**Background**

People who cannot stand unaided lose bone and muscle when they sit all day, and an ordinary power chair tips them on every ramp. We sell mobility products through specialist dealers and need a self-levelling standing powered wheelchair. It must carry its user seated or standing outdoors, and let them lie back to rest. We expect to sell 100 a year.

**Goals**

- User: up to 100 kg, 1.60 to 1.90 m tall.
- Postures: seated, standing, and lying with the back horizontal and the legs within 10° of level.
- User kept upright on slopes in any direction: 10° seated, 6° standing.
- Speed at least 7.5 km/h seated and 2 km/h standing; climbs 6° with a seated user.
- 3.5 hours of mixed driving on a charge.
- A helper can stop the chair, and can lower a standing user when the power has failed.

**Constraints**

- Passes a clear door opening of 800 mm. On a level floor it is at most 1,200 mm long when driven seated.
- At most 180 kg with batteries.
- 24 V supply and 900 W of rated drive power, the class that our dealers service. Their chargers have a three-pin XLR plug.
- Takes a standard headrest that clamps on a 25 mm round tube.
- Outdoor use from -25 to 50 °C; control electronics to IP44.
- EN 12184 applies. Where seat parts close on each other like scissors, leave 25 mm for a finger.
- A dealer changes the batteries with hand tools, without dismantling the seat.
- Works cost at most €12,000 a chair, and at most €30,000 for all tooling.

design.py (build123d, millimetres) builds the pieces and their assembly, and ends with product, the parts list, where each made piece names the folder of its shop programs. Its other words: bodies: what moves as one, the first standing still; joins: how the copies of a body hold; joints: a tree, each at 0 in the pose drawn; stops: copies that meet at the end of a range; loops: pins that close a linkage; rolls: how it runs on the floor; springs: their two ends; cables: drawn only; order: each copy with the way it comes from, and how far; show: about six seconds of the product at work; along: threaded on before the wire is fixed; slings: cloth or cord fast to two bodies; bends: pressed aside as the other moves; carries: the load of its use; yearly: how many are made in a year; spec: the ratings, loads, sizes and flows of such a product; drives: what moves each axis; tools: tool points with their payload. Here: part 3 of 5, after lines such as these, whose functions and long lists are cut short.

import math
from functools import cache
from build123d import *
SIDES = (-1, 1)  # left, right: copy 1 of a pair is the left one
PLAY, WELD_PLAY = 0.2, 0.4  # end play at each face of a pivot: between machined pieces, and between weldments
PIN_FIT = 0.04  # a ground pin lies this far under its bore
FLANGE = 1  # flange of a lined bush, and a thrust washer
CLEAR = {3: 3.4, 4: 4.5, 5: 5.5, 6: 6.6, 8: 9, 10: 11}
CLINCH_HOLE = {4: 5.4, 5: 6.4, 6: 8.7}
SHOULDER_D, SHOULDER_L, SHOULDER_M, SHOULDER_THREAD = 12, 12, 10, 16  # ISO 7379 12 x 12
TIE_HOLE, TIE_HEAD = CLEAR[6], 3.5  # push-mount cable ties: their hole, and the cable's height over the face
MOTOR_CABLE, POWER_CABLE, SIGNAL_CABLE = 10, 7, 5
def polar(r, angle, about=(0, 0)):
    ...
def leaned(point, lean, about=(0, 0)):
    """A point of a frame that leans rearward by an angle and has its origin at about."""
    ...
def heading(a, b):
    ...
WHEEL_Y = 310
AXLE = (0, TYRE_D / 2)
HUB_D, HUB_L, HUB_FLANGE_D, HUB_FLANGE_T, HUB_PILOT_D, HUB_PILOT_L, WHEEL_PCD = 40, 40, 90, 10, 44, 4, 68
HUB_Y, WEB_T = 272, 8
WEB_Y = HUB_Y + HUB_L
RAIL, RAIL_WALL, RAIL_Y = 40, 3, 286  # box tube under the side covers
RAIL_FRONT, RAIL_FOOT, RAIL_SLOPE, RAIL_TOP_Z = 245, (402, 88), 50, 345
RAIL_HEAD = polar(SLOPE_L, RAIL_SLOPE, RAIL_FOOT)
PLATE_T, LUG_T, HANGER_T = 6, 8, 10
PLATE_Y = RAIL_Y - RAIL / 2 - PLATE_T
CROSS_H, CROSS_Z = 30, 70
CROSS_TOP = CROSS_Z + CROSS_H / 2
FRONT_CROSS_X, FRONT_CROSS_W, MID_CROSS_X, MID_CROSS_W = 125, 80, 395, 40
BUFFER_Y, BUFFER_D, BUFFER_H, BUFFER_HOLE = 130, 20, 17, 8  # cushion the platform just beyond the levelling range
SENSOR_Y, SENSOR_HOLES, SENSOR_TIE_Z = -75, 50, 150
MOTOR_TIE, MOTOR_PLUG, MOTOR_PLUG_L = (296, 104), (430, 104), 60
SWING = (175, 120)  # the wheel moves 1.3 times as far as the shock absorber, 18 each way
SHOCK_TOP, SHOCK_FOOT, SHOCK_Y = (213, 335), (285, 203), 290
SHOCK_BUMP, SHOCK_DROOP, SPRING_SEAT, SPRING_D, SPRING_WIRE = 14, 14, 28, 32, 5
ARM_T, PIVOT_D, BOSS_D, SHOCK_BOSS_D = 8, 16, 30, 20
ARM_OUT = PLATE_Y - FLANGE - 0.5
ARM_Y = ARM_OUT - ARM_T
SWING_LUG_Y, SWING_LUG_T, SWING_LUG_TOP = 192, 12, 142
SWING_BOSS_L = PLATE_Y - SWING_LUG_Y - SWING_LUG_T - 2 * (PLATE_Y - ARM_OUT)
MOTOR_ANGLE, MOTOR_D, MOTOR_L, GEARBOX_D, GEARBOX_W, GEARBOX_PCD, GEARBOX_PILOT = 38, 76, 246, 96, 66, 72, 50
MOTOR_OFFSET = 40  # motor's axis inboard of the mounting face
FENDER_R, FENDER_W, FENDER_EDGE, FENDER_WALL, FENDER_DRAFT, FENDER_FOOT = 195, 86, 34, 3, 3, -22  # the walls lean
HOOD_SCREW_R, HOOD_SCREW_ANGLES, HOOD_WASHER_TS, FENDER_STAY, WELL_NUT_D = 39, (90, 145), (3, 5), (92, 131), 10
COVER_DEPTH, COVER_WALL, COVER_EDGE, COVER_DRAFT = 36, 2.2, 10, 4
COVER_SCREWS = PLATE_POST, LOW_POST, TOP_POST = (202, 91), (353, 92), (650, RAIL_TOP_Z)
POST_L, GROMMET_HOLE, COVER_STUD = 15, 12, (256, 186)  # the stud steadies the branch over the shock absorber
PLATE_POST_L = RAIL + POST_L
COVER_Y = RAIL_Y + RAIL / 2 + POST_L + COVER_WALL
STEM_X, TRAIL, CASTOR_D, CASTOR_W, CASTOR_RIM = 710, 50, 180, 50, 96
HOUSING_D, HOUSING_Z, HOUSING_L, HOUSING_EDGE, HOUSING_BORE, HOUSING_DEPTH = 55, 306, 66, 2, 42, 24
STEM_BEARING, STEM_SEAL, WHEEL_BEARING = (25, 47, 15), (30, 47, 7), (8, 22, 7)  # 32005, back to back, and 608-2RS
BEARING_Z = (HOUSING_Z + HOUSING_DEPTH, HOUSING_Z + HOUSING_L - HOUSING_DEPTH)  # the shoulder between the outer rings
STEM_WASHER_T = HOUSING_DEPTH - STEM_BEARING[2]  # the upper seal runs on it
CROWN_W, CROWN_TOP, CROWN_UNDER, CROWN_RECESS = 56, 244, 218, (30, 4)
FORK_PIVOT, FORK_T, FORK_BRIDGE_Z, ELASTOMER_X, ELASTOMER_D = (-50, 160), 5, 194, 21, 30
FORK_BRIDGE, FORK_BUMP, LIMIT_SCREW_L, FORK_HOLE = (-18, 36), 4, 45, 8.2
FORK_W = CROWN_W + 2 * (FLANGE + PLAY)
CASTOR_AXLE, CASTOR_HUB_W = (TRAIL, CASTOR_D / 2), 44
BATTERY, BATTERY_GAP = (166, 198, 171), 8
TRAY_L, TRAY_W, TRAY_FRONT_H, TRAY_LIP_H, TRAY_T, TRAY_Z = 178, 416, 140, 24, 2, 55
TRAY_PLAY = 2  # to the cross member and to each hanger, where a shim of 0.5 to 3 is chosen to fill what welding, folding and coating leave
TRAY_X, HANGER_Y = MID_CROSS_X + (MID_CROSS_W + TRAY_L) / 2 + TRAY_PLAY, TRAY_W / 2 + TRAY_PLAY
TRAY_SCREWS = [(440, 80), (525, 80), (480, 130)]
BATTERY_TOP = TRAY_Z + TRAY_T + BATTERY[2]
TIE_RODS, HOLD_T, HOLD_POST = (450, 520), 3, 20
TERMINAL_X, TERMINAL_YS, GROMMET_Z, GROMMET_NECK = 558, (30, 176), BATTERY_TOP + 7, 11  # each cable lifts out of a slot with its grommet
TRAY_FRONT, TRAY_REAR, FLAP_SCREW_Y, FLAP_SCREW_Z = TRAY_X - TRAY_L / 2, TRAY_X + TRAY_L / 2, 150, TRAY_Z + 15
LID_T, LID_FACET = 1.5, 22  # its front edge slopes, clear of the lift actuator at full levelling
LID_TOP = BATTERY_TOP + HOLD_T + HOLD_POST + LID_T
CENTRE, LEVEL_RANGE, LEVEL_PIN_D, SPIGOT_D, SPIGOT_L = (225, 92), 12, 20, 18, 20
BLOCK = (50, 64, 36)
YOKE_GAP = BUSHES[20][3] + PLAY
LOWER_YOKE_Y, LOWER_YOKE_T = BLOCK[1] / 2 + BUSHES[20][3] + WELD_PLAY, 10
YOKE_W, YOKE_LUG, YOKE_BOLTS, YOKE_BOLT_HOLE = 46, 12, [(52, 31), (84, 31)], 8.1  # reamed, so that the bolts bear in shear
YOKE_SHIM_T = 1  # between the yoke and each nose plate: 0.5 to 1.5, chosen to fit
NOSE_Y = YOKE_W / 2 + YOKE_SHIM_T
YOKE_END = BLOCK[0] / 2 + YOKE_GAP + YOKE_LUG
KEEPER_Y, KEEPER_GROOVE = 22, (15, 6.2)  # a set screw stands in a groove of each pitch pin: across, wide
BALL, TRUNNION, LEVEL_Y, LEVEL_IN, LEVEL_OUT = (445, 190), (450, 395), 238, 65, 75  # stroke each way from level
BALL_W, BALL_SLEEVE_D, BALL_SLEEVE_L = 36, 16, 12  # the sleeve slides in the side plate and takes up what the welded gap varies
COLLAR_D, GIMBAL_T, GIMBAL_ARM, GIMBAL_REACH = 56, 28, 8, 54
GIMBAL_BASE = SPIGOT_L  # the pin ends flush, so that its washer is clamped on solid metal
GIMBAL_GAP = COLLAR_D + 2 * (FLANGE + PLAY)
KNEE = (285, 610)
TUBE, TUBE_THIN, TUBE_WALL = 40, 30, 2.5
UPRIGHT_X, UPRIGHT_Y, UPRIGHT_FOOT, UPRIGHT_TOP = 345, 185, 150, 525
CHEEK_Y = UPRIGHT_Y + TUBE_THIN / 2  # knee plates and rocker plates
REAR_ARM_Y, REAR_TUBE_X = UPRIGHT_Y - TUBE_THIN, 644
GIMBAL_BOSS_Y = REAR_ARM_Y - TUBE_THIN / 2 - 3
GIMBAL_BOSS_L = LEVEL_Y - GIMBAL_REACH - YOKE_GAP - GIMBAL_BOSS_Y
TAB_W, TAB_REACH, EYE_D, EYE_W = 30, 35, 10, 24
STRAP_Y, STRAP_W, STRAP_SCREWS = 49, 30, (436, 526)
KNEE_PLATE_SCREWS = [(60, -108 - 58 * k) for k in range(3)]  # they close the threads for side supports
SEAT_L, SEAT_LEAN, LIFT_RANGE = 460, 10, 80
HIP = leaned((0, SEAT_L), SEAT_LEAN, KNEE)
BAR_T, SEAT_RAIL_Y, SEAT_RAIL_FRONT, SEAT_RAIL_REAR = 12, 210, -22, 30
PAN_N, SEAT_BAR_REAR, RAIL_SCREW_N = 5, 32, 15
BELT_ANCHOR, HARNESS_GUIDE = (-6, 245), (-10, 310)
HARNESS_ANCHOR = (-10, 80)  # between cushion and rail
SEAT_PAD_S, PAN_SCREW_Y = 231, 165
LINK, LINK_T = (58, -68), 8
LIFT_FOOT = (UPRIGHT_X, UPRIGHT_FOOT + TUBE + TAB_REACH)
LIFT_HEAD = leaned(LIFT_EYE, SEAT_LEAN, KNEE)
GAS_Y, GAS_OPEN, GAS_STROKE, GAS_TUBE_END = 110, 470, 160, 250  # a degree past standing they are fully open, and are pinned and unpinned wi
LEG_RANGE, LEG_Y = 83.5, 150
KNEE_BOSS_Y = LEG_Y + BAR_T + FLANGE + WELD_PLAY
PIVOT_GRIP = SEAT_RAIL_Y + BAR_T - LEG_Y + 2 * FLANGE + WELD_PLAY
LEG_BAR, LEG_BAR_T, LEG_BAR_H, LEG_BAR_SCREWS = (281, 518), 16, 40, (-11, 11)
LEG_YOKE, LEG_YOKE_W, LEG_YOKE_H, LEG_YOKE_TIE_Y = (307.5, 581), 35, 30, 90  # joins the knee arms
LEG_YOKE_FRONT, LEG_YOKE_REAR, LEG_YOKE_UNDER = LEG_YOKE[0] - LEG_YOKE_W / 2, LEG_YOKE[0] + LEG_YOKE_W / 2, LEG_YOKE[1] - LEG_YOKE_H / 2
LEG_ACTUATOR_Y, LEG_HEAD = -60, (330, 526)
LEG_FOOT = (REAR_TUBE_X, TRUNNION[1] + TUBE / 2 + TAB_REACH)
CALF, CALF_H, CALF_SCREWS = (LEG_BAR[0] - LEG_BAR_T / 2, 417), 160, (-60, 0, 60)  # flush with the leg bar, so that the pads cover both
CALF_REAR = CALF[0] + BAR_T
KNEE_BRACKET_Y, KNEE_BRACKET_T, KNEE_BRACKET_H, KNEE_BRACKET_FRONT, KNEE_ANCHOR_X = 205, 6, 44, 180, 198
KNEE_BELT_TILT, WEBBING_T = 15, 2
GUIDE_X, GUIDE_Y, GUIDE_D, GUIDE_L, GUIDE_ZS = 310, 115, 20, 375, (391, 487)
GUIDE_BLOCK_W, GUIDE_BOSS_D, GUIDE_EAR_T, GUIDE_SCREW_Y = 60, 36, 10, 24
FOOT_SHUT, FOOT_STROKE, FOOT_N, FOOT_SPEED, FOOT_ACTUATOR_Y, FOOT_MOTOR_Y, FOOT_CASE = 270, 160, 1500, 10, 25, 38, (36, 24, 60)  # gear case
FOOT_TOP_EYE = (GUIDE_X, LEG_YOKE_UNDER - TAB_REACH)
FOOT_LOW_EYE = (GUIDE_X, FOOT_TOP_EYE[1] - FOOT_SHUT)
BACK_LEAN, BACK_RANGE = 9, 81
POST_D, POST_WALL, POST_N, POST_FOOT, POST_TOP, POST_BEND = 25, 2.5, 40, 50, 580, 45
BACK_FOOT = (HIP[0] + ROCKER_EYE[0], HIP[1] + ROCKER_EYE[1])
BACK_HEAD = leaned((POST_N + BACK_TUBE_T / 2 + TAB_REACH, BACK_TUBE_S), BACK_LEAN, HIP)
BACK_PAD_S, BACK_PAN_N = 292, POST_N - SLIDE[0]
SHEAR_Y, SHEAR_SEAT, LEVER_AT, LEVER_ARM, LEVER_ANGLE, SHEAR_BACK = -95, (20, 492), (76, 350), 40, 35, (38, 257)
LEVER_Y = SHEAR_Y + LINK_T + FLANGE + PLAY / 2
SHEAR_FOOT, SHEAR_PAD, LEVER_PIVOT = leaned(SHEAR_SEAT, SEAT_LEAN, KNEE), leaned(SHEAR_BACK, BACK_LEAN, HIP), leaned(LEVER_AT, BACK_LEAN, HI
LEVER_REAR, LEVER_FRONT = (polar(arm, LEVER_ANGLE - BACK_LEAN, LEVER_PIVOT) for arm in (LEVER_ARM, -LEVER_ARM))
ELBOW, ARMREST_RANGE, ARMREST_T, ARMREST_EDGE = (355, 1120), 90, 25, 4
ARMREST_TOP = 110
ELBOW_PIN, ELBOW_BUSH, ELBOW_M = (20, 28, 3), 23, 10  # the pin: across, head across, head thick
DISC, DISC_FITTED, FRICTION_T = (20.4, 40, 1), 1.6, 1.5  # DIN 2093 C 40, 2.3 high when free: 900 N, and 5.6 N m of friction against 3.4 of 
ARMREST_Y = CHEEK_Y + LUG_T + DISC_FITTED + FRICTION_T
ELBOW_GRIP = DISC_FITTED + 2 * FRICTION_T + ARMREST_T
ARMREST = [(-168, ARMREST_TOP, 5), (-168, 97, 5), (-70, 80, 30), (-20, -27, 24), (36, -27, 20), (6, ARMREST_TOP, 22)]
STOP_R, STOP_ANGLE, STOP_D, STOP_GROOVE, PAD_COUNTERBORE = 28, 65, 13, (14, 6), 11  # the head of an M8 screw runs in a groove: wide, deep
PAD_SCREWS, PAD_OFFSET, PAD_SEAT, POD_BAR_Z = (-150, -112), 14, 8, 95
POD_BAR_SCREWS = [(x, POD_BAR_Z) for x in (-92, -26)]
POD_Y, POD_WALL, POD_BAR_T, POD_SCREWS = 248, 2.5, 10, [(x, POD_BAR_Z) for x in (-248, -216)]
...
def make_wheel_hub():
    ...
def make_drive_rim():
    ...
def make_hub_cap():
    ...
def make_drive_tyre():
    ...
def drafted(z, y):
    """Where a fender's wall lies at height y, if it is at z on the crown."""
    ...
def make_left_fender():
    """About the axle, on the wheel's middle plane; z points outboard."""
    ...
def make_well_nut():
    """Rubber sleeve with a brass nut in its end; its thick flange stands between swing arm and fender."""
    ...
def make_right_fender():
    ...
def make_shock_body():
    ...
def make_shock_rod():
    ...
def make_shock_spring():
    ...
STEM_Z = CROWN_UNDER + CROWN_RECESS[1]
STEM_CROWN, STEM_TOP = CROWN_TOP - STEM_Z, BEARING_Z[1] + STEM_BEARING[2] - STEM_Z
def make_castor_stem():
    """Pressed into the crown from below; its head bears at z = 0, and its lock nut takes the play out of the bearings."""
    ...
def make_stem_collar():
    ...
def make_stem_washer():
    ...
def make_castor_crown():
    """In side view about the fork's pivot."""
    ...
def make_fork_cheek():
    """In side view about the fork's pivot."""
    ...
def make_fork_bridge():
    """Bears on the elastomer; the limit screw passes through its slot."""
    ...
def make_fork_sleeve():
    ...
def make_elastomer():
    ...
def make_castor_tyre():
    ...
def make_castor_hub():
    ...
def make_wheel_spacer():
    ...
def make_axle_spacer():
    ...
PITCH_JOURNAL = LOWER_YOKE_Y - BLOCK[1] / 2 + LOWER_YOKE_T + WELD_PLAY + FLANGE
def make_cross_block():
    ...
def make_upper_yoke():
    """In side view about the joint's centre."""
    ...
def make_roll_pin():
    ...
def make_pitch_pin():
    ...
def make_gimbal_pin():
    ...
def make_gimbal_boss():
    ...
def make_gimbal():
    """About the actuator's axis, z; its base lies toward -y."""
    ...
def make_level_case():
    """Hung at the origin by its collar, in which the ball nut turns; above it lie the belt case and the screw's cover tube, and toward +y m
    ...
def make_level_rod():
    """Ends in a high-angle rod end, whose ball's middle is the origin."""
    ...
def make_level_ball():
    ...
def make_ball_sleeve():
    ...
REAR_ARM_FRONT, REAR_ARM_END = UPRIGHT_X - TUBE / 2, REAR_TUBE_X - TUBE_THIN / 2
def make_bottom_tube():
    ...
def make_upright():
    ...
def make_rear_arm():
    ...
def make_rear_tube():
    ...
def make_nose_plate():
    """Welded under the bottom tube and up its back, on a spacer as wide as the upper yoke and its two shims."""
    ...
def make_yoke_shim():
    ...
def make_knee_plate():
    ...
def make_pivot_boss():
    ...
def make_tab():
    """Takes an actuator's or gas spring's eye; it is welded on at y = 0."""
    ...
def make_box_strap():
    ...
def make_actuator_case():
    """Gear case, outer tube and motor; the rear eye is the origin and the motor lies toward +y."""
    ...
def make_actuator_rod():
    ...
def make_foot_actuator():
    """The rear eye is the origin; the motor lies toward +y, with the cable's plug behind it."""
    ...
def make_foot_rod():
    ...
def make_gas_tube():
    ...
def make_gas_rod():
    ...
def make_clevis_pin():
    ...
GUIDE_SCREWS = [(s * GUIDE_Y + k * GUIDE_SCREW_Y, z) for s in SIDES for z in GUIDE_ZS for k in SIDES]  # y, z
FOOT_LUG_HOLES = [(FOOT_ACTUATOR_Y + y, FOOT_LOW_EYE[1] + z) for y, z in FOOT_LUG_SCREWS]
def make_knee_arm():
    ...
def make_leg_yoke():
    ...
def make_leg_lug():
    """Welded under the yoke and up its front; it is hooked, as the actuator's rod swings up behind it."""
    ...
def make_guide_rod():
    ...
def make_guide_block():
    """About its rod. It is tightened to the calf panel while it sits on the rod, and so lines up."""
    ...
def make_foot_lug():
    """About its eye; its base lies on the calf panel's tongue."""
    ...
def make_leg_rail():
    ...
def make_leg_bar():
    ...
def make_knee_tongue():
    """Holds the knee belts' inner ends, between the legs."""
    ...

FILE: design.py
def make_harness():
    """Four-point chest harness as it is worn, about the hip axis. Each lower strap runs through a guide on the seat rail to an anchor near the knee, and is
    elastic: it grows by 150 as the hip opens, and its webbing sheath then comes taut."""
    bar, foot, anchor = leaned((POST_N, POST_TOP), BACK_LEAN, HIP), leaned(HARNESS_GUIDE, SEAT_LEAN, KNEE), leaned(HARNESS_ANCHOR, SEAT_LEAN, KNEE)
    out, eye = HARNESS_Y + WEBBING_T / 2, (foot[0] - 38, foot[1] + 27)
    torso = lambda less: Solid.make_loft([Wire([Edge.make_ellipse(b - less, a - less, Plane((x, 0, z), x_dir=(0, 1, 0), z_dir=(0, 0, 1)))]) for z, x, a, b in TORSO])
    with BuildPart() as harness:
        add(torso(0))
        add(torso(6), mode=Mode.SUBTRACT)
        extrude(Plane.YZ * rounded([*HARNESS, *((-y, z, r) for y, z, r in HARNESS[-2:0:-1])]), 290, mode=Mode.INTERSECT)
        for s in SIDES:
            add(ribbon([((232, s * 92, 1430), (0.55, s * 0.5, 1), (0.45, s, -0.5), 38), ((325, s * 128, 1535), (1, s * 0.1, 0.8), (0, s, -0.2), 42),
                        ((bar[0] - 8, s * HARNESS_LOOP_Y, bar[1] + 11.5), (1, 0, 0.6), (0, s, 0), 30)], WEBBING_T))
            add(Location((bar[0], s * HARNESS_LOOP_Y - 17, bar[1]), (-90, 0, 0)) * sleeve(POST_D - 0.8, POST_D + 6, 34))
            add(ribbon([((156, s * 131, 1076), (0.6, s * 0.6, -0.7), (0.5, s * 0.5, 0.7), 26), ((235, s * 201, 994), (0.7, s * 0.2, -0.65), (0.6, 0, 0.7), 26),
                        ((eye[0], s * out, eye[1]), (38, 0, -27), (27, 0, 38), 26)], WEBBING_T))
            with Locations(Plane((213, s * 186, 1016), x_dir=(0.6, s * 0.5, -0.6), z_dir=(0.5, -s * 0.9, -0.25))):
                Box(46, 34, 10)  # buckle
            with BuildSketch(Plane.XZ.offset(-s * out)):
                SlotCenterPoint(((foot[0] + eye[0]) / 2, (foot[1] + eye[1]) / 2), foot, 27)  # guide
                SlotCenterPoint(((anchor[0] + eye[0]) / 2, (anchor[1] + eye[1]) / 2), anchor, 25)  # tail and end fitting
            extrude(amount=WEBBING_T / 2, both=True)
        bore(CLEAR[6], [foot, anchor], Plane.XZ)
    with BuildPart() as placed:
        add(Pos(-HIP[0], 0, -HIP[1]) * harness.part)
    return placed.part


# ---------------------------------------------------------------- armrests and joystick pod
STOP_SHORT = math.degrees((STOP_GROOVE[0] - STOP_D) / 2 / STOP_R)
STOP_ARC = (STOP_ANGLE + STOP_SHORT, STOP_ANGLE + ARMREST_RANGE - STOP_SHORT)  # the middles of the groove's ends


def armrest_bracket(side):
    """The face toward its plate is z = 0 on the left one; the right one also holds the pod's bar."""
    with BuildPart() as bracket:
        extrude(rounded(ARMREST), ARMREST_T)
        fillet(bracket.faces().sort_by(Axis.Z)[-1].edges(), ARMREST_EDGE)
        bore(ELBOW_BUSH, [(0, 0)])
        with BuildSketch():
            with BuildLine(mode=Mode.PRIVATE) as swing:
                CenterArc((0, 0), STOP_R, STOP_ARC[0], STOP_ARC[1] - STOP_ARC[0])
            SlotArc(swing.edge(), STOP_GROOVE[0])
        extrude(amount=STOP_GROOVE[1], mode=Mode.SUBTRACT)
        for x in PAD_SCREWS:
            with Locations(Location((x, ARMREST_TOP, ARMREST_T / 2), (-90, 0, 0))):
                Hole(CLEAR[6] / 2, 40)
            with Locations(Location((x, ARMREST_TOP - PAD_SEAT, ARMREST_T / 2), (90, 0, 0))):
                Cylinder(PAD_COUNTERBORE / 2, 30, align=UP, mode=Mode.SUBTRACT)
        if side > 0:
            bore(6, POD_BAR_SCREWS)  # M6
    return bracket.part


def make_left_armrest_bracket():
    return armrest_bracket(-1)


def make_right_armrest_bracket():
    return mirror(armrest_bracket(1), Plane.XY)


def make_armrest_pin():
    """Its screw clamps it end on to the armrest plate; its length sets the disc spring. The head bears at z = 0."""
    d, head, t = ELBOW_PIN
    r, inside = (d - PIN_FIT) / 2, ELBOW_M / 2 + 0.1
    return turned([(inside, t), (head / 2 - 0.5, t), (head / 2, t - 0.5), (head / 2, 0), (r, 0), (r, 0.3 - ELBOW_GRIP), (r - 0.3, -ELBOW_GRIP), (inside, -ELBOW_GRIP)])


def make_disc_spring():
    """As fitted; its inner edge stands on z = 0."""
    inside, outside, t = DISC
    return turned([(inside / 2, 0), (outside / 2, DISC_FITTED - t), (outside / 2, DISC_FITTED), (inside / 2, t)])


def make_arm_pad():
    with BuildPart() as pad:
        extrude(Plane.XZ * rounded([(-176, 0), (12, 0), (12, 24, 14), (-120, 27, 150), (-176, 15, 12)]), 27, both=True)
        fillet([e for e in pad.edges() if abs(abs(e.center().Y) - 27) < 1e-6 and e.center().Z > 1], 9)
        with Locations(*((x, s * PAD_OFFSET, 0) for x in PAD_SCREWS for s in SIDES)):
            Cylinder(3, 12, align=UP, mode=Mode.SUBTRACT)
    return pad.part


def make_pod_bar():
    with BuildPart() as bar:
        with BuildSketch():
            with Locations(((POD_SCREWS[0][0] + POD_BAR_SCREWS[1][0]) / 2, POD_SCREWS[0][1])):
                SlotCenterToCenter(POD_BAR_SCREWS[1][0] - POD_SCREWS[0][0], 22)
        extrude(amount=POD_BAR_T)
        bore(CLEAR[6], POD_BAR_SCREWS)
        bore(TIE_HOLE, [POD_PLUG])
        bore(5, POD_SCREWS)  # M5
    return bar.part


POD_BAR_Y = ARMREST_Y + ARMREST_T
DECK = [DECK_NOSE, (DECK_BEND, DECK_Z), (DECK_REAR, DECK_Z)]
DECK_SCREWS = [Location((x, s * DECK_SCREW_Y, z), (0, tilt, 0)) for (x, z), tilt in ((polar(DECK_SLOPE_L - 6, 180 - DECK_TILT, DECK[1]), DECK_TILT),
               (polar(DECK_SLOPE_L / 2 - 3.5, 180 - DECK_TILT, DECK[1]), DECK_TILT), ((DECK_REAR - 8, DECK_Z), 0)) for s in SIDES]
POD_STOP_PLACE = Location(POD_STOP, (POD_STOP_TILT - 90, 0, 0))
POD_STOP_SEAT = POD_STOP_PLACE * Pos(0, 0, SQUEEZED * PANEL_SEAL)
GLAND_PLACE = Location((POD[-1][0], *POD_CABLE), (0, 90, 0))


def deck_slab(top, bottom, width, short=0):
    """What lies between two depths under the deck's face."""
    path = [polar(short, -DECK_TILT, DECK[0]), DECK[1], (DECK_REAR - short, DECK_Z)]
    under = lambda depth: [leaned((0, -depth), DECK_TILT, path[0]), (DECK_BEND - depth * math.tan(math.radians(DECK_TILT / 2)), DECK_Z - depth), (path[2][0], DECK_Z - depth)]
    return Plane.XZ * rounded(under(bottom) + under(top)[::-1]), width / 2

def make_pod():
    """Open-topped shell with a rim for its deck and gasket; whatever gets in or condenses leaves by the drain."""
    skin = lambda rows, less: [Plane.YZ.offset(x) * rounded([(a * (w / 2 - less), z + b * less, min(16, 0.45 * (z1 - z0)) - less) for a, z, b in
                               ((-1, z0, 1), (1, z0, 1), (1, z1, -1), (-1, z1, -1))]) for x, w, z0, z1 in rows]
    slot = POD_BAR_Y + POD_BAR_T / 2 - POD_Y
    with BuildPart() as pod:
        loft(skin(POD, 0))
        extrude(*deck_slab(DECK_T, 20, DECK_W), both=True)
        with Locations(POD_STOP_PLACE):
            Cylinder(14, 28, align=DOWN)
        with BuildPart(mode=Mode.SUBTRACT):
            loft(skin([(POD[0][0] + POD_WALL, *POD[0][1:]), *POD[1:-1], (POD[-1][0] - POD_WALL, *POD[-1][1:])], POD_WALL))
            extrude(*deck_slab(0, 13, DECK_W + 2), both=True, mode=Mode.SUBTRACT)
            with Locations((POD_SCREWS[0][0] - 15, slot, POD_BAR_Z)):  # a rib from floor to roof holds the bar's socket
                Box(80, POD_BAR_T + 8, 110, align=(Align.MIN, Align.CENTER, Align.CENTER), mode=Mode.SUBTRACT)
            with Locations(*(Location((x, slot, z), (-90, 0, 0)) for x, z in POD_SCREWS)):
                Cylinder(7.5, 60, align=UP, mode=Mode.SUBTRACT)
            with Locations(GLAND_PLACE):
                Cylinder(GLAND_M - 1, GLAND_WALL + GLAND_NUT[1], align=DOWN, mode=Mode.SUBTRACT)
        extrude(*deck_slab(-10, DECK_T, DECK_W + 0.6, -0.3), both=True, mode=Mode.SUBTRACT)
        extrude(*deck_slab(0, 16, DECK_OPENING, DECK_RIM), both=True, mode=Mode.SUBTRACT)
        extrude(*deck_slab(0, DECK_T + DECK_REBATE, DECK_OPENING + 2 * DECK_GASKET[0], DECK_RIM - DECK_GASKET[0]), both=True, mode=Mode.SUBTRACT)
        with Locations(*DECK_SCREWS):
            Cylinder(1.1, 11, align=DOWN, mode=Mode.SUBTRACT)
        with Locations(POD_STOP_PLACE):
            Cylinder(8.1, 10, mode=Mode.SUBTRACT)
            with Locations((0, 0, -POD_STOP_WALL)):
                Cylinder(11.5, 26, align=DOWN, mode=Mode.SUBTRACT)
        with Locations((POD_SCREWS[0][0] - 12, slot, POD_BAR_Z)):
            Box(80, POD_BAR_T + 0.4, 22.6, align=(Align.MIN, Align.CENTER, Align.CENTER), mode=Mode.SUBTRACT)
        for x, z in POD_SCREWS:
            with Locations(Location((x, slot, z), (-90, 0, 0))):
                Cylinder(CLEAR[5] / 2, 14, align=UP, mode=Mode.SUBTRACT)
                with Locations((0, 0, 13)):
                    Cylinder(5.2, 60, align=UP, mode=Mode.SUBTRACT)
        with Locations(GLAND_PLACE):
            Hole(GLAND_M / 2 + 0.2, GLAND_WALL + 1)  # for the M12 gland of the pod's lead, whose cores are wired while the deck is off
        with BuildSketch(Plane(GLAND_PLACE).offset(-GLAND_WALL)):
            RegularPolygon(GLAND_NUT[0] / 2 + 0.2, 6, major_radius=False)
        extrude(amount=-GLAND_NUT[1] - 1, mode=Mode.SUBTRACT)
        with Locations((DRAIN_X, 0, POD[4][2])):
            Cylinder(DRAIN_D / 2, 8 * POD_WALL, mode=Mode.SUBTRACT)
    return pod.part


def make_deck_gasket():
    """Lies round the opening, inside the deck's screws."""
    (wide, thick), floor = DECK_GASKET, DECK_T + DECK_REBATE
    with BuildPart() as gasket:
        extrude(*deck_slab(floor - thick, floor, DECK_OPENING + 2 * wide, DECK_RIM - wide), both=True)
        extrude(*deck_slab(0, 16, DECK_OPENING, DECK_RIM), both=True, mode=Mode.SUBTRACT)
    return gasket.part


def make_gland():
    with BuildPart() as gland:
        add(hexagon(15, 5, 0))
        add(turned([(0, -8), (GLAND_M / 2, -8), (GLAND_M / 2, 5), (6.5, 5), (6.5, 8), (8.4, 8), (8.4, 22, 4), (0, 22)]))
        bore(SIGNAL_CABLE + 0.2, [(0, 0)])
    return gland.part


def make_pod_deck():
    """Carries joystick, keypad and display, and lifts off with them; the underside of its flat part is z = 0."""
    with BuildPart() as deck:
        extrude(Plane.XZ * band(DECK[::-1], DECK_T, DECK_T), DECK_W / 2, both=True)
        with Locations(*DECK_SCREWS):
            Cylinder(1.7, 10, mode=Mode.SUBTRACT)
        with Locations(*(Location((x, 0, z), (0, DECK_TILT, 0)) for x, z in (KEYPAD, DISPLAY))):
            Cylinder(9, 10, mode=Mode.SUBTRACT)
        bore(38, [(JOYSTICK_X, 0)])
        bore(2.3, [(JOYSTICK_X + x, y) for x, y in JOYSTICK_HOLES])
    with BuildPart() as placed:
        add(Pos(0, 0, DECK_T - DECK_Z) * deck.part)
    return placed.part


def make_pod_stop():
    return panel_part(16, [(10, 0), (10, 5), (6.5, 5), (6.5, 13), (15, 13), (15, 26, 6), (0, 27)], 28)


def make_joystick():
    """Flange on z = 0, sensor cup below, gaiter, stick and knob above."""
    with BuildPart() as joystick:
        add(turned([(0, -30), (18.8, -30), (18.8, 4), (15, 13), (9, 15), (5, 24), (4, 32), (12, 40, 5), (13, 60, 10), (0, 60)]))
        with BuildSketch():
            RectangleRounded(44, 44, 4.5)
        extrude(amount=2)
        bore(3.2, JOYSTICK_HOLES)
    return joystick.part


def make_joystick_gasket():
    with BuildPart() as gasket:
        with BuildSketch():
            RectangleRounded(44, 44, 4.5)
        extrude(amount=JOYSTICK_GASKET_T)
        bore(38, [(0, 0)])
        bore(2.9, JOYSTICK_HOLES)
    return gasket.part


def make_keypad():
    with BuildPart() as keys:
        with BuildSketch():
            RectangleRounded(46, 46, 10)
        extrude(amount=3)
        with Locations((0, 0, 3)):
            with GridLocations(20, 20, 2, 2):
                Cylinder(8, 2, align=UP)
    return keys.part


def make_display():
    with BuildPart() as display:
        Box(54, 50, 4, align=UP)
        fillet(display.edges().filter_by(Axis.Z), 4)
    return display.part


# ---------------------------------------------------------------- computer box; it is drawn as folded, x along the chair's y and y up
def on_wall(at, holes=((0, 0),)):
    return [(at[0] + y, at[1] + z - BOX_Z) for y, z in holes]


BOX_MOUNTS = [(s * STRAP_Y, z - BOX_Z) for s in SIDES for z in STRAP_SCREWS]
BOX_NUTS = on_wall(MODULE_AT, MODULE_HOLES) + on_wall(CONTACTOR_AT, CONTACTOR_HOLES) + on_wall((0, ENTRY_Z), ENTRY_HOLES)
POST_NUTS = on_wall((0, 0), LID_POSTS)


def make_computer_box():
    with BuildPart() as box:
        add(folded_tray(BOX_W, BOX_H, 4 * [BOX_DEPTH], BOX_T))
        bore(CLEAR[6], BOX_MOUNTS)
        bore(STANDOFF_HOLE, on_wall(BOARD_AT, BOARD_HOLES))
        bore(CLINCH_HOLE[4], BOX_NUTS + POST_NUTS)
        with BuildSketch():
            with Locations((0, ENTRY_Z - BOX_Z)):
                RectangleRounded(*ENTRY, 4)
        extrude(amount=BOX_T, mode=Mode.SUBTRACT)
    return box.part


def make_computer_lid():
    """Turned about z, so that its x runs along the chair's -y."""
    more = 2 * (BOX_T + BOX_GAP)
    with BuildPart() as lid:
        add(folded_tray(BOX_W + more, BOX_H + more, 4 * [BOX_LID_DEPTH], BOX_T))
        bore(CLEAR[5], POST_NUTS)
        for (y, z), d in ((STOP_BUTTON_AT, 22.3), (ISOLATOR_AT, 22.3), (SOCKET_AT, 24.3), *((p, 12.2) for p in BREAKERS_AT)):
            bore(d, [(-y, z - BOX_Z)])
    return lid.part


def make_stop_guard():
    """Welded on the lid round the helper's stop button, with its cheeks above and below."""
    across, wide, high = GUARD[0] / 2, GUARD[1] / 2, GUARD[2]
    with BuildPart() as guard:
        extrude(Plane.XZ * band([(-across, high), (-across, 0), (across, 0), (across, high)], GUARD_T, GUARD_T), wide, both=True)
        extrude(Plane.YZ * rounded([(-wide, -1), (wide, -1), (wide, high, 12), (-wide, high, 12)]), across + 1, both=True, mode=Mode.INTERSECT)
        bore(GUARD_HOLE, [(0, 0)])
    return guard.part


def make_box_roof():
    """Sheds rain past the box's top corners and the lid's seam; drawn upside down, as it is folded."""
    with BuildPart() as roof:
        length, width = BOX_REAR - ROOF_FRONT + ROOF_EAVE, BOX_W + 2 * (BOX_GAP + BOX_T + 1 + ROOF_T)
        add(Pos(length / 2, 0, 0) * folded_tray(length, width, [0, *3 * [ROOF_SKIRT]], ROOF_T))
        bore(CLEAR[5], [(s * STRAP_Y, ROOF_TOP - ROOF_SCREW_Z) for s in SIDES], Plane.YZ)
    return roof.part


def make_corner_seal():
    """Closes a folded corner from its bend relief up to the gasket; its own corner is the origin."""
    with BuildPart() as seal:
        Box(9, 9, LID_POST_L - GASKET_T, align=(Align.MAX, Align.MAX, Align.MIN))
        fillet([e for e in seal.faces().sort_by(Axis.Z)[0].edges() if max(e.center().X, e.center().Y) > -1e-6], BOX_T)
    return seal.part


def make_lid_gasket():
    """Lies flat in the lid; the box's rim presses into it."""
    with BuildPart() as gasket:
        with BuildSketch():
            Rectangle(BOX_W + 2, BOX_H + 2)
            Rectangle(BOX_W + 2 - 2 * GASKET_W, BOX_H + 2 - 2 * GASKET_W, mode=Mode.SUBTRACT)
        extrude(amount=GASKET_T)
    return gasket.part


def make_control_board():
    with BuildPart() as board:
        Box(*BOARD, BOARD_T, align=UP)
        bore(3.2, BOARD_HOLES)
        bore(3, [(SUPPLY_PLUG[0] + x, SUPPLY_PLUG[1] + y) for x, y in SUPPLY_PEGS])
    return board.part


def make_standoff():
    r, floor = STANDOFF_HOLE / 2, STANDOFF_L - STANDOFF_THREAD
    return turned([(0, 0), (r, 0), (r, STANDOFF_L), (1.5, STANDOFF_L), (1.5, floor), (0, floor)])


def make_thermal_pad():
    """Under the row of bridges, squeezed between board and box."""
    with BuildPart() as pad:
        Box(156, 18, BOARD_LIFT + 0.8, align=UP)
    return pad.part


def flanged_unit(size, holes):
    """A cased unit with an ear for each screw."""
    with BuildPart() as unit:
        Box(*size, align=UP)
        fillet(unit.edges().filter_by(Axis.Z), 5)
        with BuildSketch():
            SlotCenterToCenter(math.dist(*holes), 12, rotation=heading(*holes))
        extrude(amount=4)
        bore(CLEAR[4], holes)
    return unit.part


def make_power_module():
    return flanged_unit(MODULE, MODULE_HOLES)


def make_contactor():
    return flanged_unit((42, 36, 36), CONTACTOR_HOLES)


def make_cable_entry():
    """Split frame whose rubber inserts seal and grip each cable."""
    with BuildPart() as entry:
        with BuildSketch():
            RectangleRounded(ENTRY[0] + 30, ENTRY[1] + 8, 5)
        extrude(amount=4)
        bore(CLEAR[4], ENTRY_HOLES)
        for y, d in ENTRIES.values():
            bore(d + 0.4, [(y, 0)])
    return entry.part


def panel_part(d, front, body):
    """Goes through a panel's hole from outside; the panel's front is z = 0."""
    return turned([(0, -body), (d / 2, -body), (d / 2, 0), *front])


def make_stop_button():
    return panel_part(22, [(14.75, 0), (14.75, 11), (9, 11), (9, 20), (20, 20), (20, 36, 8), (0, 39)], 44)


def make_isolator():
    with BuildPart() as isolator:
        add(panel_part(22, [(22, 0), (22, 6, 2), (0, 6)], 40))
        with BuildSketch(Plane.XY.offset(6)):
            SlotOverall(42, 12)
        extrude(amount=17)
    return isolator.part


def make_charging_socket():
    """With its sprung cap shut."""
    return panel_part(24, [(15, 0), (15, 3), (13, 3), (13, 7, 2), (0, 7)], 26)


def make_breaker():
    with BuildPart() as breaker:
        add(panel_part(12, [(6, 9), (3.5, 9), (3.5, 14), (0, 14)], 3))
        with Locations((0, 0, -BOX_T)):
            Box(36, 20, 34, align=DOWN)
    return breaker.part


# ---------------------------------------------------------------- placing
def at(p, y=0, turn=(0, 0, 0)):
    return Location((p[0], y, p[1]), turn)


def outward(s, p, y, turn=0):
    """On side s, with z pointing outboard."""
    return at(p, s * y, (-90 * s, 0, -s * turn))


def inward(s, p, y):
    return at(p, s * y, (90 * s, 0, 0))


def flat(p, y, t, turn=0):
    """For a piece drawn in side view, to lie from y to y + t."""
    return at(p, y + t, (90, 0, turn))


def pair(p, y, t, turn=0):
    return [flat(p, -y - t, t, turn), flat(p, y, t, turn)]


def strut(a, b, y, end=0):
    """At a, or at b for end 1, with z pointing from a to b."""
    return at((a, b)[end], y, (0, 90 - heading(a, b), 0))


def plus(a, b):
    return a[0] + b[0], a[1] + b[1]


OVER, REARWARD, FORWARD = (180, 0, 0), (0, 90, 0), (0, -90, 0)
LINK_FOOT, LINK_HEAD = plus(KNEE, LINK), plus(HIP, LINK)
CASTOR_PIVOT, CASTOR_CENTRE = plus((STEM_X, 0), FORK_PIVOT), plus((STEM_X, 0), CASTOR_AXLE)
ARM_PAD_Y = ARMREST_Y + ARMREST_T / 2
# The eyes of the lift actuator, the two gas springs, and the leg, back and foot actuators: foot, head, y
STRUTS = [(LIFT_FOOT, LIFT_HEAD, 0), (LIFT_FOOT, LIFT_HEAD, -GAS_Y), (LIFT_FOOT, LIFT_HEAD, GAS_Y), (LEG_FOOT, LEG_HEAD, LEG_ACTUATOR_Y), (BACK_FOOT, BACK_HEAD, 0),
          (FOOT_TOP_EYE, FOOT_LOW_EYE, FOOT_ACTUATOR_Y)]
# Pivots on a shoulder screw that is locked by a thin nut: side, place, the outboard face of the plate that holds it
LINK_PIVOTS = [*((s, p, CHEEK_Y + LUG_T) for p in (LINK_FOOT, LINK_HEAD) for s in SIDES), *((-1, p, -SHEAR_Y) for p in (SHEAR_FOOT, LEVER_REAR, LEVER_FRONT, SHEAR_PAD)),
               (-1, LEVER_PIVOT, -LEVER_Y)]

if __name__ == "__main__":
    seat, back = at(KNEE, 0, (0, SEAT_LEAN, 0)), at(HIP, 0, (0, BACK_LEAN, 0))
    seat_pad, back_pad = seat * at((PAN_N, SEAT_PAD_S), 0, FORWARD), back * at((BACK_PAN_N, BACK_PAD_S), 0, FORWARD)
    calf, wall = at(CALF) * Plane.YZ.location, at((BOX_X, BOX_Z)) * Plane.YZ.location
    pod, knee_belt = at(ELBOW, POD_Y), at((KNEE_ANCHOR_X, LEG_BAR[1]), 0, (0, KNEE_BELT_TILT, 0))
    motors = [outward(s, AXLE, ARM_Y, MOTOR_ANGLE) for s in SIDES]
    shocks = [strut(SHOCK_FOOT, SHOCK_TOP, s * SHOCK_Y) for s in SIDES]
    hangs = [strut(BALL, TRUNNION, s * LEVEL_Y, 1) for s in SIDES]
    trunnions = [hang * Rot(0, 90 * k, 0) for hang in hangs for k in SIDES]
    castor_ends = [at(CASTOR_CENTRE, s * RAIL_Y, (-90 * k, 0, 0)) for s in SIDES for k in SIDES]
    eyes = [(p, y) for foot, head, y in STRUTS for p in (foot, head)]
    lid = at((BOX_REAR, BOX_Z)) * Plane.YZ.location * Rot(0, 180, 0)
    corners = [wall * Location((a * (BOX_W / 2 - BOX_T), b * (BOX_H / 2 - BOX_T), BOX_T), (0, 0, heading((0, 0), (a, b)) - 45)) for a in SIDES for b in SIDES]
    on_lid = lambda p, x, turn=REARWARD: at((x, p[1]), p[0], turn)
    stem_ends = [at((STEM_X, z), s * RAIL_Y, turn) for s in SIDES for z, turn in zip(BEARING_Z, (OVER, (0, 0, 0)))]
    guides = [at((GUIDE_X, z), s * GUIDE_Y) for s in SIDES for z in GUIDE_ZS]
    drive_tyre = cache(make_drive_tyre)
    assembly = Compound(children=[
        at((FRONT_CROSS_X, CROSS_Z)) * make_front_cross_member(),  # Front cross member-1
        at((MID_CROSS_X, CROSS_Z)) * make_mid_cross_member(),  # Mid cross member-1
        *[p * make_side_plate() for p in pair(SWING, PLATE_Y, PLATE_T)],  # Side plate
        *[at((RAIL_FRONT, RAIL_FOOT[1]), s * RAIL_Y) * make_low_rail() for s in SIDES],  # Low rail
        *[at(RAIL_FOOT, s * RAIL_Y, (0, -RAIL_SLOPE, 0)) * make_sloped_rail() for s in SIDES],  # Sloped rail
        *[at(RAIL_HEAD, s * RAIL_Y) * make_top_rail() for s in SIDES],  # Top rail
        *[at((STEM_X, HOUSING_Z), s * RAIL_Y) * make_castor_housing() for s in SIDES],  # Castor housing
        *[p * make_swing_lug() for p in pair(SWING, SWING_LUG_Y, SWING_LUG_T)],  # Swing lug
        *[p * make_lower_yoke_plate() for p in pair(CENTRE, LOWER_YOKE_Y, LOWER_YOKE_T)],  # Lower yoke plate
        *[p * make_tray_hanger() for p in pair(BALL, HANGER_Y, HANGER_T)],  # Tray hanger
        *[outward(s, p, ARM_Y) * make_shock_boss() for s in SIDES for p in (SHOCK_FOOT, SHOCK_TOP)],  # Shock boss
        *[at((RAIL_FRONT, RAIL_FOOT[1]), s * RAIL_Y, FORWARD) * make_tube_plug(RAIL, RAIL, RAIL_WALL) for s in SIDES],  # Rail plug
        *[outward(s, COVER_STUD, PLATE_Y + PLATE_T) * make_grommet(PLATE_T) for s in SIDES],  # Cover grommet
        *[outward(s, PLATE_POST, PLATE_Y + PLATE_T) * make_hexagon_post(5, 8, PLATE_POST_L) for s in SIDES],  # Long cover post, thread lock
        *[outward(s, p, RAIL_Y + RAIL / 2) * make_hexagon_post(5, 8, POST_L) for s in SIDES for p in (LOW_POST, TOP_POST)],  # Cover post, thread lock
        flat(RAIL_FOOT, COVER_DEPTH - COVER_Y, 0) * make_left_cover(),  # Left side cover-1
        flat(RAIL_FOOT, COVER_Y - COVER_DEPTH, 0) * Rot(0, 180, 0) * make_right_cover(),  # Right side cover-1
        *[outward(s, COVER_STUD, PLATE_Y + PLATE_T) * make_cover_stud() for s in SIDES],  # Cover stud
        *[outward(s, p, COVER_Y) * make_button_screw(5, 10) for s in SIDES for p in COVER_SCREWS],  # Cover screw, nylon patch
        *[at((FRONT_CROSS_X, CROSS_TOP), s * BUFFER_Y) * make_level_buffer() for s in SIDES],  # Levelling buffer
        at((MID_CROSS_X, CROSS_TOP), SENSOR_Y) * make_tilt_sensor(),  # Chassis tilt sensor-1
        *[at((MID_CROSS_X, CROSS_TOP + 4), SENSOR_Y + s * SENSOR_HOLES / 2) * make_button_screw(3, 8) for s in SIDES],  # Sensor screw, nylon patch
        *[inward(s, MOTOR_TIE, PLATE_Y) * make_cable_tie(MOTOR_CABLE) for s in SIDES],  # Motor cable tie
        *[inward(s, MOTOR_PLUG, PLATE_Y) * make_connector(MOTOR_CABLE, 28, MOTOR_PLUG_L) for s in SIDES],  # Motor connector

        at((TRAY_X, TRAY_Z)) * make_battery_tray(),  # Battery tray-1
        *[p * make_tray_shim() for p in pair(TRAY_SCREWS[0], TRAY_W / 2, TRAY_PLAY)],  # Tray shim
        *[inward(s, p, TRAY_W / 2 - TRAY_T) * make_button_screw(6, 12) for s in SIDES for p in TRAY_SCREWS],  # Tray screw, thread lock
        *[at((x, TRAY_Z), 0, OVER) * make_clinch_nut(6) for x in TIE_RODS],  # Tray nut
        *[at((TRAY_REAR - TRAY_T, FLAP_SCREW_Z), s * FLAP_SCREW_Y, FORWARD) * make_clinch_nut(4) for s in SIDES],  # Flap nut
        *[outward(s, (TERMINAL_X, GROMMET_Z), TRAY_W / 2) * make_grommet(TRAY_T) for s in SIDES],  # Grommet
        at((TRAY_FRONT, SENSOR_TIE_Z), SENSOR_Y, FORWARD) * make_cable_tie(SIGNAL_CABLE),  # Signal cable tie-1
        *[at((x, TRAY_Z + 186)) * turned([(0, 0), (3, 0), (3, -190), (0, -190)]) for x in TIE_RODS],  # Tie rod, nylon patch
        *[at((TRAY_X, TRAY_Z + TRAY_T), s * (BATTERY[1] + BATTERY_GAP) / 2) * make_battery() for s in SIDES],  # Battery
        at((sum(TIE_RODS) / 2, BATTERY_TOP)) * make_hold_down_plate(),  # Hold-down plate-1
        *[at((x, BATTERY_TOP + HOLD_T)) * hexagon(10, HOLD_POST, 6) for x in TIE_RODS],  # Hold-down post
        at((TERMINAL_X, BATTERY_TOP + 2)) * make_battery_fuse(),  # Main fuse-1
        *[at((TERMINAL_X, BATTERY_TOP + 2), s * TERMINAL_YS[1], (0, 0, 90 * s)) * make_battery_lug() for s in SIDES],  # Cable lug
        *[at((TERMINAL_X, BATTERY_TOP + 3.5), s * y) * make_washer(6.1, 11.8, 1.6) for s in SIDES for y in TERMINAL_YS],  # Terminal washer
        *[at((TERMINAL_X, BATTERY_TOP + 5.1), s * y) * make_button_screw(6, 12) for s in SIDES for y in TERMINAL_YS],  # Terminal screw
        *[at((TERMINAL_X, BATTERY_TOP), s * TERMINAL_YS[1], (0, 0, 90 * s)) * make_terminal_boot() for s in SIDES],  # Terminal boot
        at((TERMINAL_X, BATTERY_TOP)) * make_fuse_boot(),  # Fuse boot-1
        at((TRAY_X, LID_TOP), 0, OVER) * make_battery_lid(),  # Battery lid-1
        *[at((TRAY_REAR + LID_T, FLAP_SCREW_Z), s * FLAP_SCREW_Y, REARWARD) * make_button_screw(4, 6) for s in SIDES],  # Flap screw, nylon patch
        *[at((x, LID_TOP)) * make_button_screw(6, 10) for x in TIE_RODS],  # Lid screw, nylon patch

        *[p * make_swing_arm() for p in pair(AXLE, ARM_Y, ARM_T)],  # Swing arm
        *[outward(s, SWING, ARM_OUT - SWING_BOSS_L) * make_swing_boss() for s in SIDES],  # Swing boss
        *[p * make_bush(16) for s in SIDES for p in (inward(s, SWING, ARM_OUT - SWING_BOSS_L), outward(s, SWING, ARM_OUT))],  # Swing bush
        *[inward(s, SWING, SWING_LUG_Y) * make_pivot_pin() for s in SIDES],  # Pivot pin
        *[outward(s, SWING, SWING_LUG_Y + PIVOT_GRIP + 0.05) * make_circlip(16) for s in SIDES],  # Pivot circlip
        *[at(plus(SWING, (0, (PIVOT_D - PIN_FIT) / 2 + 10)), s * (SWING_LUG_Y + SWING_LUG_T / 2)) * make_set_screw(10) for s in SIDES],  # Swing pin set screw, thread lock
        *[p * make_gearmotor() for p in motors],  # Drive gearmotor
        *[p * Location((MOTOR_L, 0, -MOTOR_OFFSET), (90 + 90 * s, 0, 0)) * make_release_lever() for s, p in zip(SIDES, motors)],  # Brake release lever
        *[outward(s, AXLE, ARM_Y) * make_drive_shaft() for s in SIDES],  # Drive shaft
        *[outward(s, leaned(p, -MOTOR_ANGLE, AXLE), ARM_OUT) * make_cap_screw(8, 20) for s in SIDES for p in GEARBOX_SCREWS],  # Gearbox screw, thread lock
        *[outward(s, AXLE, HUB_Y) * make_wheel_hub() for s in SIDES],  # Wheel hub
        *[outward(s, AXLE, WEB_Y + HUB_PILOT_L) * make_washer(13, 37, 3) for s in SIDES],  # Hub washer
        *[outward(s, AXLE, WEB_Y + HUB_PILOT_L + 3) * make_lock_nut(12) for s in SIDES],  # Hub nut
        *[outward(s, AXLE, WHEEL_Y) * make_drive_rim() for s in SIDES],  # Drive rim
        *[outward(s, AXLE, WHEEL_Y) * drive_tyre() for s in SIDES],  # Drive tyre
        *[outward(s, AXLE, WEB_Y + WEB_T) * Pos(*p) * make_button_screw(8, 16) for s in SIDES for p in WHEEL_SCREWS],  # Wheel screw, thread lock
        *[outward(s, AXLE, WEB_Y + WEB_T) * make_hub_cap() for s in SIDES],  # Hub cap
        flat(AXLE, -WHEEL_Y, 0) * make_left_fender(),  # Left fender-1
        flat(AXLE, WHEEL_Y, 0) * make_right_fender(),  # Right fender-1
        *[inward(s, plus(AXLE, HOOD_SCREWS[0]), ARM_Y - GEARBOX_W) * make_washer(5.2, 12, HOOD_WASHER_TS[0]) for s in SIDES],  # Fender washer
        *[inward(s, plus(AXLE, HOOD_SCREWS[1]), ARM_Y - GEARBOX_W) * make_washer(5.2, 12, HOOD_WASHER_TS[1]) for s in SIDES],  # Thick fender washer
        *[inward(s, plus(AXLE, p), WHEEL_Y + drafted(HOOD_Z - FENDER_WALL, p[1] - 11)) * make_button_screw(5, 16) for s in SIDES for p in HOOD_SCREWS],  # Fender screw, nylon patch
        *[outward(s, plus(AXLE, FENDER_STAY), ARM_OUT) * make_well_nut() for s in SIDES],  # Fender well nut
        *[inward(s, plus(AXLE, FENDER_STAY), ARM_Y) * make_button_screw(5, 25) for s in SIDES],  # Fender stay screw
        *[p * make_shock_body() for p in shocks],  # Shock body
        *[p * make_shock_rod() for p in shocks],  # Shock rod
        *[p * Pos(0, 0, SPRING_SEAT) * make_shock_spring() for p in shocks],  # Shock spring
        *[outward(s, p, SHOCK_Y + SHOULDER_L / 2) * make_shoulder_screw() for s in SIDES for p in (SHOCK_FOOT, SHOCK_TOP)],  # Shock screw, thread lock

        *[p * make_taper_ring(True) for p in stem_ends],  # Stem bearing outer ring
        *[p * make_taper_ring(False) for p in stem_ends],  # Stem bearing inner ring
        *[p * Location((0, 0, HOUSING_DEPTH), OVER) * make_stem_seal() for p in stem_ends],  # Stem seal

        *[at((STEM_X, CROWN_TOP), s * RAIL_Y) * make_stem_collar() for s in SIDES],  # Stem collar
        *[at((STEM_X, STEM_Z), s * RAIL_Y) * make_castor_stem() for s in SIDES],  # Castor stem
        *[at((STEM_X, STEM_Z + STEM_TOP), s * RAIL_Y) * make_stem_washer() for s in SIDES],  # Stem washer
        *[at((STEM_X, STEM_Z + STEM_TOP + STEM_WASHER_T), s * RAIL_Y) * make_lock_nut(12) for s in SIDES],  # Stem nut
        *[flat(CASTOR_PIVOT, s * RAIL_Y - CROWN_W / 2, CROWN_W) * make_castor_crown() for s in SIDES],  # Castor crown
        *[at(CASTOR_PIVOT, s * RAIL_Y + k * CROWN_W / 2, (-90 * k, 0, 0)) * make_bush(12) for s in SIDES for k in SIDES],  # Fork bush
        *[at((STEM_X + ELASTOMER_X, FORK_BRIDGE_Z), s * RAIL_Y) * make_elastomer() for s in SIDES],  # Castor elastomer
        *[at((STEM_X + ELASTOMER_X, FORK_BRIDGE_Z - FORK_T), s * RAIL_Y, OVER) * make_button_screw(6, LIMIT_SCREW_L) for s in SIDES],  # Limit screw, thread lock
        *[at((STEM_X, FORK_BRIDGE_Z - FORK_T), s * RAIL_Y) * make_fork_bridge() for s in SIDES],  # Fork bridge
        *[Pos(0, s * RAIL_Y, 0) * p * make_fork_cheek() for s in SIDES for p in pair(CASTOR_PIVOT, FORK_W / 2, FORK_T)],  # Fork cheek
        *[outward(s, CASTOR_PIVOT, RAIL_Y - FORK_W / 2) * make_fork_sleeve() for s in SIDES],  # Fork sleeve
        *[outward(s, p, RAIL_Y + FORK_W / 2 + FORK_T) * make_button_screw(8, 80) for s in SIDES for p in (CASTOR_PIVOT, CASTOR_CENTRE)],  # Fork bolt
        *[inward(s, p, RAIL_Y - FORK_W / 2 - FORK_T) * make_lock_nut(8) for s in SIDES for p in (CASTOR_PIVOT, CASTOR_CENTRE)],  # Fork nut
        *[outward(s, CASTOR_CENTRE, RAIL_Y) * make_castor_hub() for s in SIDES],  # Castor hub
        *[outward(s, CASTOR_CENTRE, RAIL_Y) * make_castor_tyre() for s in SIDES],  # Castor tyre
        *[p * Pos(0, 0, CASTOR_HUB_W / 2 - WHEEL_BEARING[2]) * make_bearing_ring(WHEEL_BEARING, True) for p in castor_ends],  # Wheel bearing outer ring
        *[p * Pos(0, 0, CASTOR_HUB_W / 2 - WHEEL_BEARING[2]) * make_bearing_ring(WHEEL_BEARING, False) for p in castor_ends],  # Wheel bearing inner ring
        *[outward(s, CASTOR_CENTRE, RAIL_Y - CASTOR_HUB_W / 2 + WHEEL_BEARING[2]) * make_wheel_spacer() for s in SIDES],  # Wheel spacer
        *[p * Pos(0, 0, CASTOR_HUB_W / 2) * make_axle_spacer() for p in castor_ends],  # Axle spacer

        at(CENTRE) * make_cross_block(),  # Cross block-1
        *[inward(s, CENTRE, LOWER_YOKE_Y) * make_bush(20) for s in SIDES],  # Pitch bush
        *[outward(s, CENTRE, BLOCK[1] / 2 + PITCH_JOURNAL) * make_pitch_pin() for s in SIDES],  # Pitch pin
        *[at(plus(CENTRE, (0, -KEEPER_GROOVE[0] / 2 - 10)), s * KEEPER_Y, OVER) * make_set_screw(10) for s in SIDES],  # Pitch pin set screw, thread lock
        *[outward(s, CENTRE, LOWER_YOKE_Y + LOWER_YOKE_T + WELD_PLAY) * make_washer(20.2, 30, FLANGE) for s in SIDES],  # Pitch washer
        *[at(CENTRE, 0, (0, 90 * k, 0)) * Pos(0, 0, BLOCK[0] / 2) * make_bush(20) for k in SIDES],  # Roll bush
        flat(CENTRE, -YOKE_W / 2, YOKE_W) * make_upper_yoke(),  # Upper yoke-1
        at(CENTRE, 0, FORWARD) * Pos(0, 0, YOKE_END) * make_roll_pin(),  # Roll pin-1
        at(plus(CENTRE, (YOKE_LUG / 2 - YOKE_END, (PIN_FIT - LEVEL_PIN_D) / 2 - 8)), 0, OVER) * make_set_screw(8),  # Roll pin set screw, thread lock-1
        at(CENTRE, 0, REARWARD) * Location((0, 0, YOKE_END + PLAY + 0.05), (0, 0, 90)) * make_circlip(20),  # Roll circlip-1
        *[p * make_yoke_shim() for p in pair(CENTRE, YOKE_W / 2, YOKE_SHIM_T)],  # Yoke shim
        *[outward(-1, plus(CENTRE, p), NOSE_Y + LUG_T) * make_cap_screw(8, 80) for p in YOKE_BOLTS],  # Yoke bolt
        *[outward(1, plus(CENTRE, p), NOSE_Y + LUG_T) * make_lock_nut(8) for p in YOKE_BOLTS],  # Yoke nut
        *[outward(s, TRUNNION, GIMBAL_BOSS_Y) * make_gimbal_boss() for s in SIDES],  # Gimbal boss
        *[p * make_bush(20) for s in SIDES for p in (inward(s, TRUNNION, GIMBAL_BOSS_Y), outward(s, TRUNNION, GIMBAL_BOSS_Y + GIMBAL_BOSS_L))],  # Gimbal bush
        *[inward(s, TRUNNION, GIMBAL_BOSS_Y - YOKE_GAP) * make_gimbal_pin() for s in SIDES],  # Gimbal pin
        *[p * Rot(0, 0, 90 - 90 * s) * make_gimbal() for s, p in zip(SIDES, hangs)],  # Gimbal
        *[outward(s, TRUNNION, LEVEL_Y - GIMBAL_REACH + GIMBAL_BASE) * make_washer(6.4, 25, 1.5) for s in SIDES],  # Gimbal washer
        *[outward(s, TRUNNION, LEVEL_Y - GIMBAL_REACH + GIMBAL_BASE + 1.5) * make_button_screw(6, 12) for s in SIDES],  # Gimbal screw, thread lock
        *[p * Location((0, 0, GIMBAL_GAP / 2), OVER) * make_bush(12) for p in trunnions],  # Trunnion bush
        *[p * Pos(0, 0, COLLAR_D / 2 + SHOULDER_L) * make_shoulder_screw() for p in trunnions],  # Trunnion screw, thread lock
        *[p * Rot(0, 0, 90 - 90 * s) * make_level_case() for s, p in zip(SIDES, hangs)],  # Levelling actuator
        *[strut(BALL, TRUNNION, s * LEVEL_Y) * make_level_rod() for s in SIDES],  # Levelling rod
        *[outward(s, BALL, LEVEL_Y) * make_level_ball() for s in SIDES],  # Rod end ball
        *[outward(s, BALL, LEVEL_Y + BALL_W / 2) * make_ball_sleeve() for s in SIDES],  # Ball sleeve
        *[outward(s, BALL, LEVEL_Y + BALL_W / 2 + BALL_SLEEVE_L) * make_cap_screw(10, 60) for s in SIDES],  # Ball bolt, thread lock

        at((UPRIGHT_X, UPRIGHT_FOOT + TUBE / 2)) * make_bottom_tube(),  # Bottom tube-1
        *[at((UPRIGHT_X, (UPRIGHT_FOOT + UPRIGHT_TOP) / 2), s * UPRIGHT_Y) * make_upright() for s in SIDES],  # Upright
        *[at(((REAR_ARM_FRONT + REAR_ARM_END) / 2, TRUNNION[1]), s * REAR_ARM_Y) * make_rear_arm() for s in SIDES],  # Rear arm
        at((REAR_TUBE_X, TRUNNION[1])) * make_rear_tube(),  # Rear tube-1
        *[p * make_tube_plug(TUBE, TUBE_THIN, TUBE_WALL) for s in SIDES for p in (
            at((UPRIGHT_X, UPRIGHT_TOP), s * UPRIGHT_Y), at((UPRIGHT_X, UPRIGHT_FOOT), s * UPRIGHT_Y, OVER),
            at((REAR_ARM_FRONT, TRUNNION[1]), s * REAR_ARM_Y, FORWARD), outward(s, (REAR_TUBE_X, TRUNNION[1]), REAR_ARM_Y + TUBE_THIN / 2, 90))],  # Tube plug
        *[p * make_nose_plate() for p in pair(CENTRE, NOSE_Y, LUG_T)],  # Nose plate
        *[p * make_knee_plate() for p in pair(KNEE, CHEEK_Y, LUG_T)],  # Knee plate
        *[outward(s, plus(KNEE, p), CHEEK_Y + LUG_T) * make_button_screw(5, 6) for s in SIDES for p in KNEE_PLATE_SCREWS],  # Knee plate screw, nylon patch
        *[outward(s, p, KNEE_BOSS_Y) * make_pivot_boss() for p in (KNEE, HIP) for s in SIDES],  # Pivot boss
        *[flat(polar(-TAB_REACH, way, p), y - LUG_T / 2, LUG_T, way - 90) * make_tab() for p, y, way in (
            *((LIFT_FOOT, y, 90) for y in (0, -GAS_Y, GAS_Y)), (LEG_FOOT, LEG_ACTUATOR_Y, 90), (FOOT_TOP_EYE, FOOT_ACTUATOR_Y, -90), (BACK_HEAD, 0, -BACK_LEAN))],  # Tab
        *[at((BOX_X - PLATE_T, TRUNNION[1]), s * STRAP_Y) * Plane.YZ.location * make_box_strap() for s in SIDES],  # Box strap
        *[outward(s, p, SEAT_RAIL_Y + BAR_T + FLANGE) * make_pivot_pin() for p in (KNEE, HIP) for s in SIDES],  # Pivot pin
        *[inward(s, p, LEG_Y - FLANGE - WELD_PLAY - 0.05) * make_circlip(16) for p in (KNEE, HIP) for s in SIDES],  # Pivot circlip
        *[outward(s, p, y) * make_washer(16.2, 26, FLANGE) for p in (KNEE, HIP) for s in SIDES for y in (LEG_Y - FLANGE, SEAT_RAIL_Y + BAR_T)],  # Pivot washer
        *[place * make_bush(16) for p in (KNEE, HIP) for s in SIDES for place in (outward(s, p, LEG_Y + BAR_T), inward(s, p, SEAT_RAIL_Y))],  # Pivot bush

        strut(LIFT_HEAD, LIFT_FOOT, 0) * make_actuator_case(),  # Posture actuator-1
        strut(LEG_FOOT, LEG_HEAD, LEG_ACTUATOR_Y) * Rot(0, 0, 180) * make_actuator_case(),  # Posture actuator-2
        strut(BACK_FOOT, BACK_HEAD, 0) * make_actuator_case(),  # Posture actuator-3
        *[strut(*eyes_at, 1) * make_actuator_rod() for eyes_at in ((LIFT_HEAD, LIFT_FOOT, 0), STRUTS[3], STRUTS[4])],  # Actuator rod
        strut(*STRUTS[5]) * make_foot_actuator(),  # Foot actuator-1
        strut(*STRUTS[5], 1) * make_foot_rod(),  # Foot rod-1
        *[strut(LIFT_HEAD, LIFT_FOOT, s * GAS_Y) * make_gas_tube() for s in SIDES],  # Gas spring tube
        *[strut(LIFT_HEAD, LIFT_FOOT, s * GAS_Y, 1) * make_gas_rod() for s in SIDES],  # Gas spring rod
        *[at(p, y - EYE_W / 2, (90, 0, 0)) * make_clevis_pin() for p, y in eyes],  # Clevis pin
        *[at(p, y + EYE_W / 2 + PLAY + 0.05, (-90, 0, 0)) * make_circlip(10) for p, y in eyes],  # Clevis circlip

        *[p * make_knee_arm() for p in pair(KNEE, LEG_Y, BAR_T)],  # Knee arm
        at(LEG_YOKE) * make_leg_yoke(),  # Leg yoke-1
        flat(LEG_HEAD, LEG_ACTUATOR_Y - LUG_T / 2, LUG_T) * make_leg_lug(),  # Leg lug-1
        *[at((GUIDE_X, LEG_YOKE_UNDER + LEG_YOKE_H), s * GUIDE_Y) * make_guide_rod() for s in SIDES],  # Guide rod
        *[at((GUIDE_X - (GUIDE_D - PIN_FIT) / 2 - 10, LEG_YOKE[1]), s * GUIDE_Y, FORWARD) * make_set_screw(10) for s in SIDES],  # Guide rod set screw, thread lock
        *[p * Pos(0, 0, -BAR_T / 2) * make_guide_block() for p in guides],  # Guide block
        *[p * Pos(0, 0, BAR_T / 2) * make_bush(GUIDE_D) for p in guides],  # Guide bush
        *[at((CALF_REAR + GUIDE_EAR_T, z), y, REARWARD) * make_cap_screw(6, 20) for y, z in GUIDE_SCREWS],  # Guide screw, thread lock
        at(FOOT_LOW_EYE, FOOT_ACTUATOR_Y) * make_foot_lug(),  # Foot lug-1
        *[at((CALF[0], z), y, FORWARD) * make_button_screw(6, 20) for y, z in FOOT_LUG_HOLES],  # Foot lug screw, thread lock
        *[p * make_leg_rail() for p in pair(KNEE, LEG_Y, BAR_T)],  # Leg rail
        at(LEG_BAR) * make_leg_bar(),  # Leg bar-1
        flat((LEG_BAR[0] - LEG_BAR_T / 2, LEG_BAR[1]), -PLATE_T / 2, PLATE_T) * make_knee_tongue(),  # Knee tongue-1
